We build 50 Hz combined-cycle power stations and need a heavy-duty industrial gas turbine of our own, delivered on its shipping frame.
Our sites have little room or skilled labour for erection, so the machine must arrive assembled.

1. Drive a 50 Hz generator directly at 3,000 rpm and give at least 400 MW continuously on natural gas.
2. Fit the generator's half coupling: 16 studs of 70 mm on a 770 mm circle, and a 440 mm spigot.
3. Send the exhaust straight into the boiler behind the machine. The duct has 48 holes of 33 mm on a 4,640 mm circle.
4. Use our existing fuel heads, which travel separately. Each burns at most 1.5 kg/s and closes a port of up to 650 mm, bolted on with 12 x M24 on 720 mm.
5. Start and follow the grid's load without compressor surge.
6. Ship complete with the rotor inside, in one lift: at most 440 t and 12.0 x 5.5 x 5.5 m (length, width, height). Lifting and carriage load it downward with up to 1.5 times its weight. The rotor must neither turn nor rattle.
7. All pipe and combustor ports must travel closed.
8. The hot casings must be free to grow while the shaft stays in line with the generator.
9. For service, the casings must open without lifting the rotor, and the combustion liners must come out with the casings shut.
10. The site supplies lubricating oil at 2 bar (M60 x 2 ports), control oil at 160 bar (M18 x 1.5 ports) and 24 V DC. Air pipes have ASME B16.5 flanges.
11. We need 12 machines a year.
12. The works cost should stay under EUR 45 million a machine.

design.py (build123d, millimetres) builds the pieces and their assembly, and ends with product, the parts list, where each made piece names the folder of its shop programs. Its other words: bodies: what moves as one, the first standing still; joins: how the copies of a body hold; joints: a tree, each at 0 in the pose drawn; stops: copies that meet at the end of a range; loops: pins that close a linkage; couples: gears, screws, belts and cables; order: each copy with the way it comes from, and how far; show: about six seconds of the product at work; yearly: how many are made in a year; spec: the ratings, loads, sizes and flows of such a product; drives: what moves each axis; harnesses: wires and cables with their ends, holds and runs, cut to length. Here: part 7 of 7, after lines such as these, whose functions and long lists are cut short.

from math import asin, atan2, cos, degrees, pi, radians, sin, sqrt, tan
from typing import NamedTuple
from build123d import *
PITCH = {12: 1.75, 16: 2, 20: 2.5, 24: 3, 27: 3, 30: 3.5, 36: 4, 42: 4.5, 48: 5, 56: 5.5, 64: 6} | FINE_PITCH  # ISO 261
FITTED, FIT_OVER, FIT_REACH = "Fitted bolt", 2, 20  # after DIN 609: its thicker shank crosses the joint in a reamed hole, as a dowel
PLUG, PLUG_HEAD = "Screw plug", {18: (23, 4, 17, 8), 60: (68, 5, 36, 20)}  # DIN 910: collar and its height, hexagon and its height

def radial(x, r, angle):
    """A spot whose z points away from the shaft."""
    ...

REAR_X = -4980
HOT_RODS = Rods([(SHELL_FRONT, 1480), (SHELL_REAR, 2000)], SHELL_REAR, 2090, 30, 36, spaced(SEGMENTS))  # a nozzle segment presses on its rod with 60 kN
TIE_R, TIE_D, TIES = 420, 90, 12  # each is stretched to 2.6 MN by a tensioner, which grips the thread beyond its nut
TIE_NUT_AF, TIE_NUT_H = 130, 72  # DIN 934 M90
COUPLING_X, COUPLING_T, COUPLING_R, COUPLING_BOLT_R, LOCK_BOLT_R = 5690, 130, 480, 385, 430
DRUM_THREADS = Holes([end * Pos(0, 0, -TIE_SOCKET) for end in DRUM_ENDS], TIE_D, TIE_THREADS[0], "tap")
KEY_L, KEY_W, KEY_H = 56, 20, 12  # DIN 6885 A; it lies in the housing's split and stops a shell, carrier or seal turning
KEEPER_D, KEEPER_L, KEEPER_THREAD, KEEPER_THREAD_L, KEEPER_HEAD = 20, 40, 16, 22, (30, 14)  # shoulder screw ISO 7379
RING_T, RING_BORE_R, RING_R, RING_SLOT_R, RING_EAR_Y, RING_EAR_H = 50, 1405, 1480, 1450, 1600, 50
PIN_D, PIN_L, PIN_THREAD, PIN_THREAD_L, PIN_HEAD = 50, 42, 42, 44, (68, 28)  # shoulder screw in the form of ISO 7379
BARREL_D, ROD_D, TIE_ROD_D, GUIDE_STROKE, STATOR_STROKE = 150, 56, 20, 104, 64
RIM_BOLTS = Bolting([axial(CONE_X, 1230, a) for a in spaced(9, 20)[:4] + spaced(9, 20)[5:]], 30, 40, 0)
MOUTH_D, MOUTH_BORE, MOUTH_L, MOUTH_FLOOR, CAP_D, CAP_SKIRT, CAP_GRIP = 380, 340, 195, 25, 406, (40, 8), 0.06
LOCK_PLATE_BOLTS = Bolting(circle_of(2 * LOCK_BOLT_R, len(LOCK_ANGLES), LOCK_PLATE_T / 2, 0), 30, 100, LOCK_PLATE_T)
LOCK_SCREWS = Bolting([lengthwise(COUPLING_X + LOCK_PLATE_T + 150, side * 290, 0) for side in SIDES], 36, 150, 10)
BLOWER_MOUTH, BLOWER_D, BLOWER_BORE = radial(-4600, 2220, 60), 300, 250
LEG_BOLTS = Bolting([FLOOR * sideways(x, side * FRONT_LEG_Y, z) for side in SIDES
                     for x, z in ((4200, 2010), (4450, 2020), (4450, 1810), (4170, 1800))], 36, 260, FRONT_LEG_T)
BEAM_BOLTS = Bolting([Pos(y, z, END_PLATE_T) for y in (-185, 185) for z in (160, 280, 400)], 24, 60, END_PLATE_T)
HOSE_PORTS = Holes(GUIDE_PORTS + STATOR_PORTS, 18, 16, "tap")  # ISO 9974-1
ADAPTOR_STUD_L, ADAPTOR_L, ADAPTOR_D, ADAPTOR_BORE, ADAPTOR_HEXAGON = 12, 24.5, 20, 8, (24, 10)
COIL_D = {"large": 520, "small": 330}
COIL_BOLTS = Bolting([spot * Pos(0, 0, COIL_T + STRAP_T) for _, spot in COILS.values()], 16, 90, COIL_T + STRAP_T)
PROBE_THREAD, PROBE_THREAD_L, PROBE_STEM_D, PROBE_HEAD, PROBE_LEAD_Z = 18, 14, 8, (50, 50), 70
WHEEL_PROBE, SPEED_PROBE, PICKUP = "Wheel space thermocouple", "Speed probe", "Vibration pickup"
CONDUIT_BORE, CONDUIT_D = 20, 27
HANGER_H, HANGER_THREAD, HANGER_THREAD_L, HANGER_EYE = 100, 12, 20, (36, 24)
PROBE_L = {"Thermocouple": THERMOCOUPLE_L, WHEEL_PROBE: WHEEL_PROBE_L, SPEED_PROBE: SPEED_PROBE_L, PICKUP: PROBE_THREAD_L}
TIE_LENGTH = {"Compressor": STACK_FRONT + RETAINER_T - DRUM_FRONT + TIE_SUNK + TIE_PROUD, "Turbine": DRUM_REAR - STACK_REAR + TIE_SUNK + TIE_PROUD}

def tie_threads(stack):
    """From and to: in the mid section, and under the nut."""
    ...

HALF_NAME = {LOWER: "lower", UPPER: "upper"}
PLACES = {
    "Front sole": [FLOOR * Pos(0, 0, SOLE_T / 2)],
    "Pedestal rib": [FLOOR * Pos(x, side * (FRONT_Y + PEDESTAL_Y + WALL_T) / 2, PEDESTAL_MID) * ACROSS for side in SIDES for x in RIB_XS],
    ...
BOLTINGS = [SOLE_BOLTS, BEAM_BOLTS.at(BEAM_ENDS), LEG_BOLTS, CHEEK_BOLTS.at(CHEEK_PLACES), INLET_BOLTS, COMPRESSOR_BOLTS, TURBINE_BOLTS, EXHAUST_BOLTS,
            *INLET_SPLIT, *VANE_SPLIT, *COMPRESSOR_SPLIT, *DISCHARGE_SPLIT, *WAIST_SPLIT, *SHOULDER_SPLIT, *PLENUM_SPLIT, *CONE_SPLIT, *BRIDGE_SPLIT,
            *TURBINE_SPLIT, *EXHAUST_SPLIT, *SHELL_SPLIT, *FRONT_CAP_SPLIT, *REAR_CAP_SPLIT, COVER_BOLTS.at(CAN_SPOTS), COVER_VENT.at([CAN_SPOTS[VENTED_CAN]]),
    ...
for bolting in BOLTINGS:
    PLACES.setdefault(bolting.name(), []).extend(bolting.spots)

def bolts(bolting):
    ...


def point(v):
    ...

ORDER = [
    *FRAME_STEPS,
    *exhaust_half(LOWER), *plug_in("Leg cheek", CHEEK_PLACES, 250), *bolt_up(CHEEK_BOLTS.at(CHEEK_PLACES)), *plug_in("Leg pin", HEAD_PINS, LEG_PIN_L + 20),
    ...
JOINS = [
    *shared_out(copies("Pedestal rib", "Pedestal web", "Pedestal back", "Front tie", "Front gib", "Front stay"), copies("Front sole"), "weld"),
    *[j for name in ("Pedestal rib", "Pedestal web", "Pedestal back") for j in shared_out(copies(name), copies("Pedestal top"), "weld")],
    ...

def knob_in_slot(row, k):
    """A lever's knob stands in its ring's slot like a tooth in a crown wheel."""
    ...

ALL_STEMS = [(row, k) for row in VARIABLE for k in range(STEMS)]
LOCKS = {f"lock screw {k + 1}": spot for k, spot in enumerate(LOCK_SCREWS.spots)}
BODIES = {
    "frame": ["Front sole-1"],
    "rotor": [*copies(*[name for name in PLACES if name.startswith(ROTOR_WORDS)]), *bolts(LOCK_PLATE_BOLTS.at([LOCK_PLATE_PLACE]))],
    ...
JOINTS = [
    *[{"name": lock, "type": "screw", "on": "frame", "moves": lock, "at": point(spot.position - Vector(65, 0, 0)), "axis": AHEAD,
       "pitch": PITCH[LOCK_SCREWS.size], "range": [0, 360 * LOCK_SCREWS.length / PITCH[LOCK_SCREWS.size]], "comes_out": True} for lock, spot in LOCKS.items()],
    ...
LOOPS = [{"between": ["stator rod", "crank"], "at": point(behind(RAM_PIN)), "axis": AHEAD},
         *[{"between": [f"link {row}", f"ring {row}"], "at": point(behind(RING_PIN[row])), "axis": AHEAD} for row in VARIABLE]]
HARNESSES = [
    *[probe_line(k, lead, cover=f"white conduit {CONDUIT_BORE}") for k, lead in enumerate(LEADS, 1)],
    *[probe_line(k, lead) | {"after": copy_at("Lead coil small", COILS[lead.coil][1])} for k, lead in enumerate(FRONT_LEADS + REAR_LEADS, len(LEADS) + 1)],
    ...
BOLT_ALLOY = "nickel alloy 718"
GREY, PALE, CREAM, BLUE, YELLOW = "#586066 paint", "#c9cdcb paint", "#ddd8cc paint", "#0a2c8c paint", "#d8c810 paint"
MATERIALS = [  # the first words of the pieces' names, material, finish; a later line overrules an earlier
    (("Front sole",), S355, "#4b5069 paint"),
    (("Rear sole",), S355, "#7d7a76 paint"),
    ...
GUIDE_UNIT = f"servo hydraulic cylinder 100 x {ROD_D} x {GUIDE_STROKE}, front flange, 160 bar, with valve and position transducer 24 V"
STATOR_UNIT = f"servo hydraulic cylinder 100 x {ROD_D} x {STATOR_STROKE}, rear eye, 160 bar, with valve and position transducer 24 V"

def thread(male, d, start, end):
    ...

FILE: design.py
def bought_bolt(b):
    if b.kind == "Bolt" and b.size <= 48 and b.length <= 300 and not b.hot:
        return {"bought": f"ISO4017 M{b.size}x{b.length}", "finish": "blackened steel"}
    grade = "with collar, alloy 718 to ASTM B637" if b.hot else "10.9"
    sold_as = {"Bolt": f"hexagon bolt M{b.size} x {b.length}, {grade}", FITTED: f"hexagon fit bolt M{b.size} x {b.length}, {grade}",
               PLUG: f"screw plug DIN 910 M{b.size} x {PITCH[b.size]}"}[b.kind]
    shank = b.grip + FIT_REACH if b.kind == FITTED else 0
    return {"bought": sold_as, "material": BOLT_ALLOY if b.hot else "steel", "finish": "blackened steel", "threads": [thread(True, b.size, (0, 0, -shank), (0, 0, -b.length))]}


PIECES = {
    **{name: {"folder": name.lower().replace(" ", "_"), "material": material, "finish": finish}
       for words, material, finish in MATERIALS for name in PLACES if name.startswith(words)},
    **{bolting.name(): bought_bolt(bolting) for bolting in BOLTINGS},
    "Tie nut": {"bought": "hexagon nut DIN 934 M90 x 6, alloy 718", "material": BOLT_ALLOY, "finish": "blackened steel", "threads": [thread(False, TIE_D, (0, 0, 0), (0, 0, TIE_NUT_H))]},
    **{name: {"bought": f"pipe end plug {bore}", "material": "LDPE", "finish": "#e8e070 plastic"}
       for name, bore in (("Drain cap", MOUTH_BORE), ("Blower port cap", BLOWER_BORE))},
    "Stop key": {"bought": f"parallel key DIN 6885 A {KEY_W} x {KEY_H} x {KEY_L}", "material": "steel", "finish": "steel"},
    **{name: {"bought": f"shoulder screw {d} x {length}, M{size}, 12.9", "material": "steel", "finish": "blackened steel",
              "threads": [thread(True, size, (0, 0, 0), (0, 0, -reach))]}
       for name, d, length, size, reach in (("Shoulder screw", PIN_D, PIN_L, PIN_THREAD, PIN_THREAD_L), ("Pad screw", KEEPER_D, KEEPER_L, KEEPER_THREAD, KEEPER_THREAD_L))},
    "Guide cylinder": {"bought": GUIDE_UNIT, "material": "steel", "finish": PALE, "grams": 110000},
    "Guide rod": {"bought": GUIDE_UNIT, "material": "steel", "finish": "chrome", "grams": 12000,
                  "threads": [thread(False, PIN_THREAD, (-RING_T / 2, 0, 0), (RING_T / 2, 0, 0))]},
    "Stator cylinder": {"bought": STATOR_UNIT, "material": "steel", "finish": PALE, "grams": 85000},
    "Stator rod": {"bought": STATOR_UNIT, "material": "steel", "finish": "chrome", "grams": 21000},
    **{name: {"bought": kind, "material": "stainless steel", "finish": "stainless steel", "grams": 600,
              "threads": [thread(True, PROBE_THREAD, (0, 0, 0), (0, 0, -PROBE_THREAD_L))]}
       for name, kind in (*[(name, f"sheathed thermocouple K, 8 x {PROBE_L[name]}, gland M18 x 1.5") for name in ("Thermocouple", WHEEL_PROBE)],
                          (SPEED_PROBE, "magnetic speed pickup 24 V, gland M18 x 1.5"), (PICKUP, "vibration transmitter 24 V, 4 to 20 mA, stud M18 x 1.5"))},
    "Hose adaptor": {"bought": f"straight stud coupling ISO 8434-1 12S, stud M{HOSE_PORTS.d} x {PITCH[HOSE_PORTS.d]}", "material": "steel", "finish": "zinc steel",
                     "threads": [thread(True, HOSE_PORTS.d, (0, 0, 0), (0, 0, -ADAPTOR_STUD_L))]},
    "Conduit hanger": {"bought": f"conduit clamp {CONDUIT_D} with stud M{HANGER_THREAD}", "material": "stainless steel", "finish": "stainless steel",
                       "threads": [thread(True, HANGER_THREAD, (0, 0, 0), (0, 0, -HANGER_THREAD_L))]},
    **{f"Lead coil {size}": {"bought": f"thermocouple extension cable K, wrapped coil of {d} mm", "material": "PTFE", "finish": "#d5d8e0 plastic", "grams": 20 * d}
       for size, d in COIL_D.items()}}
for bolting in (LEG_BOLTS, BEAM_BOLTS, RIM_BOLTS, LOCK_PLATE_BOLTS, LOCK_SCREWS, COIL_BOLTS):
    PIECES[bolting.name()]["finish"] = "zinc steel"
PIECES["Inlet cone"]["inside"] = PALE
for name in ("Guide lever", "Vane lever"):
    PIECES[name]["set"] = True
for stack in TIE_LENGTH:
    PIECES[f"{stack} tie bolt"]["threads"] = [thread(True, TIE_D, (start, 0, 0), (end, 0, 0)) for start, end in tie_threads(stack)]
PIECES["Turbine lock rod"]["threads"] = [thread(True, HOT_RODS.thread, (0, 0, 0), (-HOT_RODS.thread, 0, 0))]
TAPPED = {"Mid section": DRUM_THREADS, **{f"Inner shell {word}": HOT_RODS.holes()[0].within(half) for half, word in HALF_NAME.items()}}
for name, holes in TAPPED.items():
    PIECES[name]["threads"] = [thread(False, holes.d, s.position, (s * Pos(0, 0, -holes.depth)).position) for s in holes.spots]

product = {
    "name": "Heavy-duty gas turbine",
    "yearly": 12,
    "pieces": PIECES,
    "bodies": BODIES,
    "joins": JOINS,
    "joints": JOINTS,
    "loops": LOOPS,
    "couples": [knob_in_slot(row, k) for row, k in ALL_STEMS],
    "stops": [{"joint": lock, "at": 0, "between": [screw, "Lock plate-1"]} for lock, screw in zip(LOCKS, bolts(LOCK_SCREWS))],
    "drives": [  # 446 MW at 3000 rpm; 160 bar on the rod side of a 100 x 56 cylinder, and on its full piston
        {"joint": "rotor", "by": ["Nozzle segment 1-1", "Bucket segment 1-1"], "rated": 1420000, "peak": 1560000, "speed": 18000, "brake": False},
        {"joint": "guide vanes", "by": ["Guide cylinder-1", "Guide rod-1"], "rated": 86000, "peak": 125000, "speed": 21, "brake": False},
        {"joint": "stator vanes", "by": ["Stator cylinder-1", "Stator rod-1"], "rated": 86000, "peak": 125000, "speed": 18, "brake": False}],
    "harnesses": HARNESSES,
    "order": ORDER,
    "show": [{"move": {lock: 720 for lock in LOCKS}, "seconds": 1},
             {"move": {"rotor": 90}, "seconds": 1.5, "steady": True},
             {"move": {"rotor": 300, "guide vanes": GUIDE_STROKE, "stator vanes": STATOR_STROKE}, "seconds": 2, "steady": True},
             {"move": {"rotor": 720}, "seconds": 2, "steady": True}],
    "spec": {"size": [10900, 4940, None], "grams": 393000000, "hz": 50, "volts": 24,
             "mates": [["Front shaft-1", f"PCD {2 * COUPLING_BOLT_R}"], ["Discharge casing upper-1", "PCD 720"], ["Compressor casing lower-1", "PCD 432"],
                       ["Turbine casing lower-1", "PCD 387"], ["Manway cover-1", "PCD 292"], ["Inlet casing lower-1", "M60x2"], ["Oil manifold-1", "M18x1.5"],
                       ["Exhaust casing lower-1", "PCD 432"], ["Exhaust casing lower-1", "M60x2"]],
             "flows": [{"of": "air", "bar": 23, "in": point(radial(4800, 1250, 90).position), "out": point(radial(REAR_X + 100, 1450, 0.5).position)}]},
}
